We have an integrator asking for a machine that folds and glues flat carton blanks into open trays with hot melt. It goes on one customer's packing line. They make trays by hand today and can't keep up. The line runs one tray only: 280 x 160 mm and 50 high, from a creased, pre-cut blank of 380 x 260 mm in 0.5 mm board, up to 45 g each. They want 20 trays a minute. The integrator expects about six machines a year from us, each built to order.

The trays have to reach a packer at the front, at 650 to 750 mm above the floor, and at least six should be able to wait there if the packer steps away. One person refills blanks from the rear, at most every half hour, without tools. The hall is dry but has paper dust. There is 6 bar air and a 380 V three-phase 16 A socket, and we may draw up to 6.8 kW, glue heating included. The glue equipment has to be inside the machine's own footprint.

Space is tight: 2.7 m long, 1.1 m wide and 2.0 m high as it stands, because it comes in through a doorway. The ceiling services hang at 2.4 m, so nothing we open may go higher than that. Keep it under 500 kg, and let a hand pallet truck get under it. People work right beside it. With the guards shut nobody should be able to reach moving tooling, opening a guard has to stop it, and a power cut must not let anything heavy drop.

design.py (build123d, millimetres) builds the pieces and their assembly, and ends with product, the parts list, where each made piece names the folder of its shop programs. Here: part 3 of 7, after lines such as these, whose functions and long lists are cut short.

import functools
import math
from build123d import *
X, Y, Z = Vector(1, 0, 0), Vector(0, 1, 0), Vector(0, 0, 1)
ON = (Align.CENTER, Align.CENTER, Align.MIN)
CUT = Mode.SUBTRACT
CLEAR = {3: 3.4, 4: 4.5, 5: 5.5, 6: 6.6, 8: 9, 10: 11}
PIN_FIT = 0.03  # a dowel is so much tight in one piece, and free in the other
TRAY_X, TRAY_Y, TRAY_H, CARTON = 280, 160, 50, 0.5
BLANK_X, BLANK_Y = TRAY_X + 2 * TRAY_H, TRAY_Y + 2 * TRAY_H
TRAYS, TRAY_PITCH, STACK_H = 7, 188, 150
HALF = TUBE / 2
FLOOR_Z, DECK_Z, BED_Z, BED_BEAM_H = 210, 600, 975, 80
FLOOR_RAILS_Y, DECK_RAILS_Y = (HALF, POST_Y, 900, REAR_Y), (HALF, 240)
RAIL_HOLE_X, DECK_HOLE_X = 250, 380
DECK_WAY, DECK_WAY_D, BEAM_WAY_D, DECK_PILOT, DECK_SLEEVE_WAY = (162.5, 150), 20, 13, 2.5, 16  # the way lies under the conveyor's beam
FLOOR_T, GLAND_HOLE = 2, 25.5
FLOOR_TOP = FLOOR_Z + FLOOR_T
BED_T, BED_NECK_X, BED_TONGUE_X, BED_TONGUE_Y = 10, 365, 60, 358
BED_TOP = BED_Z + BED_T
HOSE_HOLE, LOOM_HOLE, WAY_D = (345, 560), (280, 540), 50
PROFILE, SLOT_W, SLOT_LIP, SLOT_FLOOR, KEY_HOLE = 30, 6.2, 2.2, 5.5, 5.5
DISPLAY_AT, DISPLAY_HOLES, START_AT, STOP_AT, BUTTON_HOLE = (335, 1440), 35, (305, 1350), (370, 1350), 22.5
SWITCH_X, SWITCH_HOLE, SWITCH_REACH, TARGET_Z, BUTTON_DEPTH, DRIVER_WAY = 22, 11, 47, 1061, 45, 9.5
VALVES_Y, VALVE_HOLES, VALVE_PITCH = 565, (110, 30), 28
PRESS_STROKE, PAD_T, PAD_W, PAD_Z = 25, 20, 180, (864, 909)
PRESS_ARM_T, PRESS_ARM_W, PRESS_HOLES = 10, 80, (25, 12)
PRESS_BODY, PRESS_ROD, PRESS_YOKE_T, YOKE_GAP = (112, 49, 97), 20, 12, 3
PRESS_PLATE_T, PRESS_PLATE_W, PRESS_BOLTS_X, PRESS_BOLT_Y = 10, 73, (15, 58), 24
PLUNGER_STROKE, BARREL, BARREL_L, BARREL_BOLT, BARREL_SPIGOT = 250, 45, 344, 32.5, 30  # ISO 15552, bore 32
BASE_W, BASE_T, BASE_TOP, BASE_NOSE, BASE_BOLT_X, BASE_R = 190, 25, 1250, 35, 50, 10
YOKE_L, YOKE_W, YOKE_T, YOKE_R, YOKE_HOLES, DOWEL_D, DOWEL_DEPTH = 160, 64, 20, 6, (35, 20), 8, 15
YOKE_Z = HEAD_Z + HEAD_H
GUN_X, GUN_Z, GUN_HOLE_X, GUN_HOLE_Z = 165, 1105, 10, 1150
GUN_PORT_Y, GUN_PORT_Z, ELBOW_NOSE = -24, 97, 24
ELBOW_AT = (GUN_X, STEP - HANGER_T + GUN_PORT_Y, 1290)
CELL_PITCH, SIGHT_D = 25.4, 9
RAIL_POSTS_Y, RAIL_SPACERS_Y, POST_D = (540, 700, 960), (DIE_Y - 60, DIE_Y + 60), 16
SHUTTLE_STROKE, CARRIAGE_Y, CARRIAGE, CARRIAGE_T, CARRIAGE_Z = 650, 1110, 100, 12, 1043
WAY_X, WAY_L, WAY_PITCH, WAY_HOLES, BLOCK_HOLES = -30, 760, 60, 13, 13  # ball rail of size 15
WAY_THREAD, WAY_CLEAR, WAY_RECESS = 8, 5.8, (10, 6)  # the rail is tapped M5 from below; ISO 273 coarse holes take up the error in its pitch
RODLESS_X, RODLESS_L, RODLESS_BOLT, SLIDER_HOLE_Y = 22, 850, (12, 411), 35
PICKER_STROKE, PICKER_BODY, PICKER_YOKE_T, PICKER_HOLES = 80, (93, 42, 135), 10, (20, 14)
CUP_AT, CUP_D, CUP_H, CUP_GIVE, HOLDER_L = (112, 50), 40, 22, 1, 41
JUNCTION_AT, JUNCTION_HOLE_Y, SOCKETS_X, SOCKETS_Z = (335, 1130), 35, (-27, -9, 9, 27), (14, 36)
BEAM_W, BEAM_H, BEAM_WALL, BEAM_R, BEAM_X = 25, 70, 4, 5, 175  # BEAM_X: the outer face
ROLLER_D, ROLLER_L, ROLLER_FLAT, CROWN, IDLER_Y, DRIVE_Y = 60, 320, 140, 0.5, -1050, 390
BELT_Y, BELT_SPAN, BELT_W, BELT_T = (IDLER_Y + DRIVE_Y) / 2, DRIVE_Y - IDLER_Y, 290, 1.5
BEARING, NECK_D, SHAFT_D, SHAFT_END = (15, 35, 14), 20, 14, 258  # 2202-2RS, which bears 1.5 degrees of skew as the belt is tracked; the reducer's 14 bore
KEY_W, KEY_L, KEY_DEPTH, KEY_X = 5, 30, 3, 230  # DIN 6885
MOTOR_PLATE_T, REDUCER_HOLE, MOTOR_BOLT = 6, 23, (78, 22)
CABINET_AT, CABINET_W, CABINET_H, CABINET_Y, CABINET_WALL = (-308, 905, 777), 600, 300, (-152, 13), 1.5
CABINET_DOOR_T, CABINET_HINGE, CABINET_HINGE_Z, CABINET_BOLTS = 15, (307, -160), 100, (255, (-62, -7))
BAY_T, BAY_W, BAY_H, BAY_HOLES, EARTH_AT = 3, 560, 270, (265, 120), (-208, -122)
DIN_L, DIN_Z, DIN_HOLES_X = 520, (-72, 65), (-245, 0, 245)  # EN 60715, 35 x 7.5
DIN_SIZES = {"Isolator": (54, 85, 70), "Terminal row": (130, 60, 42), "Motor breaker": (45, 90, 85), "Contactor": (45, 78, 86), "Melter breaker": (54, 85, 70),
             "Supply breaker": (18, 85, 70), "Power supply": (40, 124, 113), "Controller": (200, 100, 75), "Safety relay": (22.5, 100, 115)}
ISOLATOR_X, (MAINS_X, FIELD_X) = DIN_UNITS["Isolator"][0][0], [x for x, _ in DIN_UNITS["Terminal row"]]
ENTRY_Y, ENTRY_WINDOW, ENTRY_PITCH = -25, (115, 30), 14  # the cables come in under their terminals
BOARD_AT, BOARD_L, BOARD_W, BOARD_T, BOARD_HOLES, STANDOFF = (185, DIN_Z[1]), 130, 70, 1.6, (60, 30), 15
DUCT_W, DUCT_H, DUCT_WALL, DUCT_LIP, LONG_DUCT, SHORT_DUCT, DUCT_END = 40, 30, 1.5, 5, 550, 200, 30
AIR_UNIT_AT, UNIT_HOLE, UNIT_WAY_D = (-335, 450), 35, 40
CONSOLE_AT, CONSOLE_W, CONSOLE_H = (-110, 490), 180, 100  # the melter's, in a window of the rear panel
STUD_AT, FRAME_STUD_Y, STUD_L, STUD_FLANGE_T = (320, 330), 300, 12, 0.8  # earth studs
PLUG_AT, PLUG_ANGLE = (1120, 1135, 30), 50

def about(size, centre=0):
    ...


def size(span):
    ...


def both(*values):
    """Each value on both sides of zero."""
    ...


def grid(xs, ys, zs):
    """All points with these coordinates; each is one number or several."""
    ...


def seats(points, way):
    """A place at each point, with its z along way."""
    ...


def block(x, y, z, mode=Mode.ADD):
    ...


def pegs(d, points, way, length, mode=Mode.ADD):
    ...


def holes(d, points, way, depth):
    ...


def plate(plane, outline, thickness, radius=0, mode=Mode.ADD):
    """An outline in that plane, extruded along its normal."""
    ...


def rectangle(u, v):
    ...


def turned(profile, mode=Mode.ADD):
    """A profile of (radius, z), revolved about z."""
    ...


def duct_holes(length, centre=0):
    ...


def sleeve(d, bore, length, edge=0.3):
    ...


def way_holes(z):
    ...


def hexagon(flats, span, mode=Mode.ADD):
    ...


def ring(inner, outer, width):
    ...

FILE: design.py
# Cylinders


def guided_body(sizes, bore, rod, rod_x, stroke):
    """The body of a guided cylinder, behind z = 0; its yoke goes out along +z. Used inside BuildPart."""
    w, h, length = sizes
    plate(Plane.XY.offset(-length), rectangle(about(w), about(h)), length, 3)
    holes(bore, [(0, 0, -15)], -Z, stroke + 20)
    holes(12.1, [(0, 0, 0)], -Z, 15)
    holes(rod + 0.1, grid(both(rod_x), 0, 0), -Z, length - 2)
    block(about(5), (-h / 2, 4 - h / 2), (-length, 0), CUT)  # the slot for reed switches


def guided_yoke(sizes, bore, rod, rod_x, stroke, thickness, pattern):
    """The yoke with its piston and rods, drawn in."""
    w, h, length = sizes
    with BuildPart() as part:
        plate(Plane.XY.offset(YOKE_GAP), rectangle(about(w - 2), about(h - 5)), thickness, 3)
        pegs(12, [(0, 0, YOKE_GAP)], -Z, YOKE_GAP + 15 + stroke)
        pegs(bore - 0.1, [(0, 0, -15 - stroke)], -Z, 20)
        pegs(rod, grid(both(rod_x), 0, YOKE_GAP), -Z, length - 2)
        holes(6, grid(both(pattern[0]), both(pattern[1]), YOKE_GAP), Z, thickness)
    return part.part


def make_picker_cylinder():
    w, h, length = PICKER_BODY
    with BuildPart() as part:
        guided_body(PICKER_BODY, 25, 16, 32, PICKER_STROKE)
        holes(6, grid(both(PICKER_HOLES[0]), both(PICKER_HOLES[1]), -length), Z, 13)
        pegs(12, grid(0, h / 2, (-12, 22 - length)), Y, 16)
    return part.part


def make_picker_yoke():
    return guided_yoke(PICKER_BODY, 25, 16, 32, PICKER_STROKE, PICKER_YOKE_T, PICKER_HOLES)


def make_press_cylinder():
    w, h, length = PRESS_BODY
    with BuildPart() as part:
        guided_body(PRESS_BODY, 32, PRESS_ROD, 39, PRESS_STROKE)
        holes(6, grid(both(PRESS_BOLT_Y), h / 2, [-x for x in PRESS_BOLTS_X]), -Y, 13)
        pegs(12, grid(both(20), 0, -length), -Z, 14)
    return part.part


def make_press_yoke():
    return guided_yoke(PRESS_BODY, 32, PRESS_ROD, 39, PRESS_STROKE, PRESS_YOKE_T, PRESS_HOLES)


def make_plunger_cylinder():
    """Stands on z = 0, with its throttles toward -y."""
    cap, face = 28, BARREL / 2
    with BuildPart() as part:
        plate(Plane.XY, rectangle(about(BARREL), about(BARREL)), BARREL_L, 4)
        for x, y in ((0, face), (0, -face), (face, 0), (-face, 0)):
            block(about(2 if x else 22, x), about(2 if y else 22, y), (cap, BARREL_L - cap), CUT)
        block((face - 5, face), about(5), (cap, BARREL_L - cap), CUT)  # the slot for reed switches
        pegs(29.95, [(0, 0, 0)], -Z, 18)
        pegs(30, [(0, 0, BARREL_L)], Z, 4)
        holes(32, [(0, 0, 25)], Z, BARREL_L - 50)
        holes(12.1, [(0, 0, -18)], Z, 43)
        holes(6, grid(both(BARREL_BOLT / 2), both(BARREL_BOLT / 2), 0), Z, 17)
        pegs(13, grid(0, -face, (cap / 2, BARREL_L - cap / 2)), -Y, 22)
        pegs(10, grid(0, -face - 13, (cap / 2, BARREL_L - cap / 2)), Z, 20)
    return part.part


def make_piston_rod():
    """Origin: on the yoke."""
    top = BASE_TOP + BARREL_L - 25 - YOKE_Z - YOKE_T
    piston = top - (BARREL_L - 50 - PLUNGER_STROKE)
    with BuildPart() as part:
        turned([(0, -15), (5, -15), (5, 9), (6, 9), (6, piston), (15.95, piston), (15.95, top), (0, top)])
    return part.part


def make_shuttle_cylinder():
    """Rodless; lies on z = 0, along y."""
    with BuildPart() as part:
        plate(Plane.XZ.offset(-RODLESS_L / 2), rectangle(about(41), (0, 42)), RODLESS_L, 3)
        holes(25, [(0, 25 - RODLESS_L / 2, 20)], Y, RODLESS_L - 50)
        block(about(6.2), about(RODLESS_L - 50), (20, 42), CUT)
        block((16.5, 20.5), about(RODLESS_L - 50), about(5, 32), CUT)  # the slot for reed switches
        holes(5, grid(both(RODLESS_BOLT[0]), both(RODLESS_BOLT[1]), 0), Z, 12)
        pegs(12, grid(20.5, both(RODLESS_L / 2 - 13), 24), X, 14)
    return part.part


def make_shuttle_slider():
    piston, top = RODLESS_L - 50 - SHUTTLE_STROKE, CARRIAGE_Z - BED_TOP
    with BuildPart() as part:
        pegs(24.9, [(0, -piston / 2, 20)], Y, piston)
        block(about(6), about(80), (20, 44))
        block(about(36), about(116), (42.5, top))
        holes(5, grid(0, both(SLIDER_HOLE_Y), top), -Z, 11)
    return part.part


def make_ball_rail():
    half = [(7.5, 0), (7.5, 6), (5.5, 8), (5.5, 10), (7.5, 12), (7.5, 15)]
    with BuildPart() as part:
        plate(Plane.XZ.offset(-WAY_L / 2), half + [(-x, z) for x, z in reversed(half)], WAY_L)
        holes(5, way_holes(0), Z, WAY_THREAD)
    return part.part


def make_ball_block():
    half = [(7.55, 4), (7.55, 6.02), (5.55, 8.02), (5.55, 9.98), (7.55, 11.98), (7.55, 15.5)]
    with BuildPart() as part:
        block(about(34), about(61), (4.3, 28))
        plate(Plane.XZ.offset(-31), half + [(-x, z) for x, z in reversed(half)], 62, mode=CUT)
        holes(4, grid(both(BLOCK_HOLES), both(BLOCK_HOLES), 28), -Z, 6)
    return part.part


def make_shock_absorber():
    """Its nose is z = 0."""
    with BuildPart() as part:
        turned([(0, 0), (4, 0), (4, 6), (5, 6), (5, 56), (3.5, 56), (3.5, 60), (0, 60)])
    return part.part


def make_reed_switch():
    """Comes fitted in a cylinder's slot, along x."""
    with BuildPart() as part:
        block(about(26), about(5), (0, 5))
    return part.part


# Vacuum, glue and air


def make_cup():
    r = CUP_D / 2
    with BuildPart() as part:
        turned([(4, 0), (8, 0), (8, 6), (r - 1, 10), (8, 14), (r, CUP_H), (r - 1.5, CUP_H), (6, 14), (r - 4, 10), (4, 6)])
    return part.part


def make_cup_holder():
    with BuildPart() as part:
        turned([(2, -12), (5, -12), (5, 0), (7, 0), (7, 24), (4.5, 24), (4.5, HOLDER_L - 5), (8, HOLDER_L - 5), (8, HOLDER_L), (4.15, HOLDER_L), (4.15, HOLDER_L + 6), (2, HOLDER_L + 6)])
        hexagon(14, (0, 6))
        holes(4, [(0, 0, 0)], Z, 6)
    return part.part


def make_stem_fitting():
    with BuildPart() as part:
        hexagon(17, (0, 7))
        pegs(10, [(0, 0, -20)], Z, 36)
        holes(4, [(0, 0, -20)], Z, 36)
    return part.part


def make_venturi():
    with BuildPart() as part:
        plate(Plane.XY, rectangle(about(56), about(24)), 22, 3)
        pegs(14, [(0, -12, 11)], -Y, 12)
        holes(CLEAR[4], grid(both(15), 0, 0), Z, 22)
    return part.part


def make_glue_gun():
    """Origin: level with the nozzle's tip, in the face on the hanger."""
    with BuildPart() as part:
        plate(Plane.XY.offset(20), rectangle(about(44), (-53, 0)), 55, 3)
        plate(Plane.XY.offset(12), rectangle(about(22), (-75, -52)), 68, 2)
        pegs(18, [(0, -64, 80)], Z, 12)
        pegs(22, [(0, GUN_PORT_Y, GUN_PORT_Z)], -Z, 22)
        with Locations((0, -64, 0)):
            Cone(1.5, 6, 12, align=ON)
        pegs(6, grid(both(6), -75, (35, 60)), -Y, 3)
        holes(5, grid(both(GUN_HOLE_X), 0, GUN_HOLE_Z - GUN_Z), -Y, 12)
        holes(14, [(0, GUN_PORT_Y, GUN_PORT_Z)], -Z, 14)
    return part.part


def make_hose_elbow():
    """Stands on the gun's port, and swivels its nose, along +x, toward the hose."""
    height = ELBOW_AT[2] - GUN_Z - GUN_PORT_Z
    with BuildPart() as part:
        pegs(14, [(0, 0, 0)], -Z, 12)
        hexagon(19, (0, 10))
        pegs(26, [(0, 0, 10)], Z, height + 3)
        pegs(22, [(0, 0, height)], X, ELBOW_NOSE)
    return part.part


def make_melter():
    """Origin: under the middle of its four bolts."""
    bolt_y, x, z = size(FLOOR_RAILS_Y[2:]) / 2, CONSOLE_AT[0], CONSOLE_AT[1] - FLOOR_TOP
    face = bolt_y + HALF - 2
    with BuildPart() as part:
        plate(Plane.XY, rectangle(about(2 * RAIL_HOLE_X + 40), about(2 * bolt_y + 30)), 4, 5)
        plate(Plane.XY, rectangle(about(460), about(300)), 410, 20)
        plate(Plane.XY.offset(410), rectangle((40, 210), (-60, 130)), 25, 15)  # the tank's lid
        block(about(CONSOLE_W, x), (150, face), about(CONSOLE_H, z))
        block(about(120, x), (face - 1, face), about(30, z + 22), CUT)
        pegs(14, grid([x + 28 * k for k in range(-2, 3)], face, z - 22), Y, 1.5)
        pegs(24, grid(both(120), -150, 110), -Y, 25)
        holes(CLEAR[6], grid(both(RAIL_HOLE_X), both(bolt_y), 0), Z, 4)
    return part.part


def make_valve_manifold():
    """Hangs under z = 0, with a push-in fitting at each port."""
    end = VALVE_HOLES[0] + 10
    with BuildPart() as part:
        block(about(2 * end), about(90), (-30, 0))
        for k in range(7):
            block(about(24, VALVE_PITCH * (k - 3)), about(110), (-62, -30))
        pegs(10, grid(both(6, VALVE_PITCH), -55, -53), -Y, 10)
        pegs(10, grid([VALVE_PITCH * k for k in (2, 3)], both(10), -62) + grid(-2 * VALVE_PITCH, both(10, 30), -62) + [(-3 * VALVE_PITCH, 0, -62)], -Z, 10)
        pegs(16, grid(-end, both(20), -15), -X, 15)  # the air main and the multicore's plug
        holes(5, grid(both(VALVE_HOLES[0]), both(VALVE_HOLES[1]), 0), -Z, 13)
    return part.part


def make_air_unit():
    """Lockable valve, filter regulator, soft-start and dump valve, and pressure switch, on y = 0."""
    with BuildPart() as part:
        block(about(150), (0, 60), about(90))
        pegs(44, [(0, 32, -45)], -Z, 105)
        pegs(38, [(0, 32, 45)], Z, 55)
        pegs(42, [(0, 60, 0)], Y, 22)
        pegs(26, grid(both(52), 32, 45), Z, 30)
        holes(5, grid(0, 0, both(UNIT_HOLE)), Y, 12)
    return part.part


# Belt drive


def make_gearmotor():
    """Origin: on the output's axis, in the face on the torque plate; the motor hangs down."""
    worm = (29, 30)
    with BuildPart() as part:
        plate(Plane.YZ, rectangle((-40, 57), (-35, 40)), 58, 6)
        pegs(50, [(*worm, -30)], -Z, 25)
        pegs(80, [(*worm, -55)], -Z, 10)
        pegs(104, [(*worm, -65)], -Z, 120)
        pegs(110, [(*worm, -185)], -Z, 42)
        block((worm[0] + 45, worm[0] + 88), about(70, worm[1]), (-150, -80))
        holes(25.1, [(0, 0, 0)], X, 58)
        holes(50.2, [(20.9, 0, 0)], X, 16.2)
        holes(6, grid(0, both(REDUCER_HOLE), both(REDUCER_HOLE)), X, 12)
    return part.part


def make_gearmotor_output():
    with BuildPart() as part:
        pegs(25, [(1, 0, 0)], X, 59)
        pegs(50, [(21, 0, 0)], X, 16)
        holes(SHAFT_D, [(1, 0, 0)], X, 59)
        block((0, 60), about(KEY_W), (0, SHAFT_D / 2 + 2.3), CUT)
    return part.part


def make_beam_plug():
    with BuildPart() as part:
        plate(Plane.XY, rectangle(about(BEAM_W), about(BEAM_H)), 3, BEAM_R)
        plate(Plane.XY.offset(-10), rectangle(about(BEAM_W - 2 * BEAM_WALL + 0.06), about(BEAM_H - 2 * BEAM_WALL + 0.06)), 10, BEAM_R - BEAM_WALL)
    return part.part


def make_belt():
    with BuildPart() as part:
        with BuildSketch(Plane.YZ):
            SlotCenterToCenter(BELT_SPAN, ROLLER_D + 2 * BELT_T)
            SlotCenterToCenter(BELT_SPAN, ROLLER_D, mode=CUT)
        extrude(amount=BELT_W / 2, both=True)
    return part.part


# Electrics


def cabinet_lugs(z):
    """The places of both hinges' axes, this far above their middles."""
    return grid(*CABINET_HINGE, [level + dz for level in both(CABINET_HINGE_Z) for dz in z])


def make_cabinet_case():
    """Open toward -y. Origin: on the face of its mounting plate."""
    (front, back), t, (hinge_x, hinge_y), floor, roof = CABINET_Y, CABINET_WALL, CABINET_HINGE, -CABINET_H / 2, CABINET_H / 2
    bosses, nuts, duct = grid(both(BAY_HOLES[0]), BAY_T, both(BAY_HOLES[1])), grid(both(CABINET_BOLTS[0]), CABINET_BOLTS[1], roof), grid(FIELD_X, back, duct_holes(SHORT_DUCT))
    with BuildPart() as part:
        block(about(CABINET_W), CABINET_Y, about(CABINET_H))
        block(about(CABINET_W - 2 * t), (front + t, back - t), about(CABINET_H - 2 * t), CUT)
        block(about(CABINET_W - 20), (front, front + t), about(CABINET_H - 20), CUT)
        for d, m, points, way, length in ((12, 6, bosses, Y, 8.5), (10, 6, nuts, -Z, 12), (7, 4, duct, -Y, 7)):
            pegs(d, points, way, length)
            holes(m, points, way, length)
        for x in (MAINS_X, FIELD_X):
            block(about(ENTRY_WINDOW[0], x), about(ENTRY_WINDOW[1], ENTRY_Y), (floor, floor + t), CUT)
        holes(GLAND_HOLE, [(ISOLATOR_X, ENTRY_Y, floor)], Z, t)
        for level in both(CABINET_HINGE_Z):
            block((CABINET_W / 2, hinge_x + 20), (hinge_y + 7, hinge_y + 12), about(40, level))
            for side in (1, -1):
                block(about(10, hinge_x), (hinge_y, hinge_y + 7), (level + side * 10.1, level + side * 20))
        pegs(10, cabinet_lugs((-20, 10.1)), Z, 9.9)
        holes(5 - PIN_FIT, cabinet_lugs([-20]), Z, 40)
    return part.part


def make_cabinet_door():
    inner, (hinge_x, hinge_y) = CABINET_Y[0], CABINET_HINGE
    outer = inner - CABINET_DOOR_T
    with BuildPart() as part:
        block(about(CABINET_W), (outer, inner), about(CABINET_H))
        block(about(CABINET_W - 2 * CABINET_WALL), (outer + CABINET_WALL, inner - CABINET_WALL), about(CABINET_H - 2 * CABINET_WALL), CUT)
        block(about(CABINET_W - 16), (inner - CABINET_WALL, inner), about(CABINET_H - 16), CUT)
        holes(BUTTON_HOLE, [(ISOLATOR_X, outer, DIN_Z[0])], Y, CABINET_WALL)
        pegs(28, [(30 - CABINET_W / 2, outer, 0)], -Y, 5)
        block(about(6, 30 - CABINET_W / 2), (outer - 20, outer), about(34))
        for level in both(CABINET_HINGE_Z):
            block((CABINET_W / 2, hinge_x), about(10, hinge_y), about(20, level))
        pegs(10, cabinet_lugs([-10]), Z, 20)
        holes(5.1, cabinet_lugs([-10]), Z, 20)
    return part.part


def make_cabinet_spacer():
    return sleeve(POST_D, CLEAR[6], BED_Z - CABINET_AT[2] - CABINET_H / 2)


def entry_hole(column, row):
    return (ENTRY_PITCH * (column - 3.5), ENTRY_PITCH * (row - 0.5))


def make_cable_entry():
    """Snaps into the cabinet's floor, which lies on z = 0."""
    length, width = ENTRY_WINDOW
    with BuildPart() as part:
        plate(Plane.XY.offset(-4), rectangle(about(length + 10), about(width + 10)), 4, 4)
        block(about(length), about(width), (0, CABINET_WALL))
        plate(Plane.XY.offset(CABINET_WALL), rectangle(about(length + 3), about(width + 3)), 2, 2)
        holes(9.5, [(*entry_hole(column, row), -4) for column in range(8) for row in (0, 1)], Z, 8)
    return part.part


def duct(length):
    """Lies on z = 0 along x; cables are laid in past its lips."""
    w, t = DUCT_W / 2, DUCT_WALL
    half = [(w, 0), (w, DUCT_H), (w - DUCT_LIP, DUCT_H), (w - DUCT_LIP, DUCT_H - t), (w - t, DUCT_H - t), (w - t, t)]
    with BuildPart() as part:
        plate(Plane.YZ.offset(-length / 2), half + [(-y, z) for y, z in reversed(half)], length)
        holes(CLEAR[4], grid(duct_holes(length), 0, 0), Z, t)
    return part.part


def make_long_duct():
    return duct(LONG_DUCT)


def make_short_duct():
    return duct(SHORT_DUCT)


def make_din_rail():
    """Lies on y = 0, open toward -y."""
    half = [(0, 13.5), (-6.5, 13.5), (-6.5, 17.5), (-7.5, 17.5), (-7.5, 12.5), (-1, 12.5)]
    with BuildPart() as part:
        plate(Plane.YZ.offset(-DIN_L / 2), half + [(y, -z) for y, z in reversed(half)], DIN_L)
        holes(CLEAR[5], grid(DIN_HOLES_X, 0, 0), -Y, 1)
    return part.part


def din_unit(w, h, d, shaft=0):
    """A case with terminal steps, and two hooks behind the rail's lips."""
    with BuildPart() as part:
        block(about(w), (-7.5 - 0.65 * d, -7.5), about(h))
        block(about(w), (-7.5 - d, -7.5), about(h / 2))
        if shaft:
            block(about(6), (-shaft, -7.5), about(6))
        for side in (1, -1):
            block(about(w - 4), (-7.5, -4), (side * 17.5, side * 20))
            block(about(w - 4), (-6.5, -5), (side * 16.9, side * 17.5))
    return part.part


def make_controller():
    return din_unit(*DIN_SIZES["Controller"])

def make_power_supply():
    return din_unit(*DIN_SIZES["Power supply"])


def make_safety_relay():
    return din_unit(*DIN_SIZES["Safety relay"])


def make_melter_breaker():
    return din_unit(*DIN_SIZES["Melter breaker"])


def make_supply_breaker():
    return din_unit(*DIN_SIZES["Supply breaker"])


def make_motor_breaker():
    return din_unit(*DIN_SIZES["Motor breaker"])


def make_contactor():
    return din_unit(*DIN_SIZES["Contactor"])


def make_terminal_row():
    return din_unit(*DIN_SIZES["Terminal row"])


def make_standoff():
    with BuildPart() as part:
        hexagon(5.5, (0, STANDOFF))
        pegs(3, [(0, 0, 0)], -Z, 5)
        holes(3, [(0, 0, STANDOFF)], -Z, 7)
    return part.part


def grommet(hole, t, lip=2):
    r = hole / 2
    with BuildPart() as part:
        turned([(r - 3, -2), (r + lip, -2), (r + lip, 0), (r, 0), (r, t), (r + 2, t), (r + 2, t + 2), (r - 3, t + 2)])
    return part.part


def make_grommet():
    return grommet(BEAM_WAY_D, BEAM_WALL, 0.8)


def make_bed_grommet():
    return grommet(WAY_D, BED_T)


def make_earth_stud():
    with BuildPart() as part:
        turned([(0, 0), (3.25, 0), (3.25, STUD_FLANGE_T), (2.5, STUD_FLANGE_T), (2.5, STUD_L), (0, STUD_L)])
    return part.part


def make_gland():
    with BuildPart() as part:
        hexagon(30, (0, 20))
        pegs(25, [(0, 0, -11)], Z, 40)
        holes(14, [(0, 0, -11)], Z, 40)
    return part.part


def make_gland_nut():
    with BuildPart() as part:
        hexagon(32, (0, 6))
        holes(25, [(0, 0, 0)], Z, 6)
    return part.part


def make_isolator():
    return din_unit(*DIN_SIZES["Isolator"], CABINET_DOOR_T - CABINET_Y[0] - 6)


def make_isolator_handle():
    """Stands on the door, and takes the isolator's shaft as the door shuts."""
    with BuildPart() as part:
        plate(Plane.XY, rectangle(about(66), about(66)), 10, 6)
        pegs(50, [(0, 0, 10)], Z, 8)
        block(about(12), about(56), (18, 36))
        pegs(22, [(0, 0, 0)], -Z, 14)
        block(about(6.6), about(6.6), (-14, -4), CUT)
    return part.part


def make_junction_box():
    with BuildPart() as part:
        plate(Plane.XY, rectangle(about(85), about(110)), 55, 6)
        plate(Plane.XY.offset(55), rectangle(about(88), about(113)), 18, 7)
        pegs(14, grid(SOCKETS_X, -55, SOCKETS_Z), -Y, 22)  # M12 sockets, with their plugs
        holes(5, grid(0, both(JUNCTION_HOLE_Y), 0), Z, 12)
    return part.part


def make_photocell():
    """Lies on z = 0, with its holes along x."""
    with BuildPart() as part:
        plate(Plane.XY, rectangle(about(33), about(20)), 11, 2)
        holes(3.2, grid(both(CELL_PITCH / 2), 0, 0), Z, 11)
    return part.part


def make_display_case():
    with BuildPart() as part:
        plate(Plane.XY, rectangle(about(100), about(102)), 16, 4)
        block(about(90), about(92), (14, 15), CUT)
        block(about(86), about(88), (15, 16), CUT)
        holes(4, grid(both(DISPLAY_HOLES), both(DISPLAY_HOLES), 0), Z, 9)
    return part.part


def make_display_face():
    with BuildPart() as part:
        block(about(90), about(92), (14, 15))
        block(about(86), about(88), (15, 16))
        with Locations((0, -20, 16)), GridLocations(20, 18, 4, 2):
            Box(14, 12, 1, align=ON)
    return part.part


def make_stop_button():
    with BuildPart() as part:
        turned([(0, -BUTTON_DEPTH), (10, -BUTTON_DEPTH), (10, -18), (11, -18), (11, 0), (15, 0), (15, 16), (10, 18), (10, 24), (20, 26), (20, 36), (14, 41), (0, 42)])
    return part.part


def make_start_button():
    with BuildPart() as part:
        turned([(0, -BUTTON_DEPTH), (10, -BUTTON_DEPTH), (10, -18), (11, -18), (11, 0), (15, 0), (15, 10), (12, 11), (12, 14), (0, 15)])
    return part.part


def make_ring_nut():
    return ring(22, 30, 8)


def make_mains_plug():
    """Origin: where the cord enters."""
    r = PLUG_AT[2]
    with BuildPart() as part:
        turned([(0, 0), (12, 0), (16, 25), (r - 3, 50), (r, 55), (r, 105), (r - 2, 105), (r - 2, 142), (r - 5, 142), (r - 5, 106), (0, 106)])
        pegs(5, [tuple(Vector(13, 0, 106).rotate(Axis.Z, 72 * k)) for k in range(5)], Z, 34)
    return part.part


# The work


def make_tray():
    with BuildPart() as part:
        block(about(TRAY_X), about(TRAY_Y), (0, TRAY_H))
        block(about(TRAY_X - 4 * CARTON), about(TRAY_Y - 2 * CARTON), (CARTON, TRAY_H), CUT)
    return part.part


def make_blank_stack():
    with BuildPart() as part:
        block(about(BLANK_X), about(BLANK_Y), (0, STACK_H))
    return part.part


# Where each copy stands


def facing(point, z_dir, x_dir):
    return Plane(origin=point, x_dir=x_dir, z_dir=z_dir).location


def spots(points):
    return [Pos(*point) for point in points]


def on(places, points, way):
    """Screws, nuts and washers at these points of each place, with their heads toward way."""
    return [place * seat for place in places for seat in seats(points, way)]


def within(places, *inner):
    return [place * one for place in places for one in inner]


def sides(x, y, z, turn=Rot(0, 0, 180)):
    """On the right, and turned on the left."""
    return [Pos(x, y, z), Pos(-x, y, z) * turn]


def rail_ends(places, length):
    """The screws in both ends of a profile, whose heads lie behind the lips of the next one."""
    reach = length / 2 + SLOT_LIP
    return within(places, *seats([(0, 0, reach)], Z), *seats([(0, 0, -reach)], -Z))
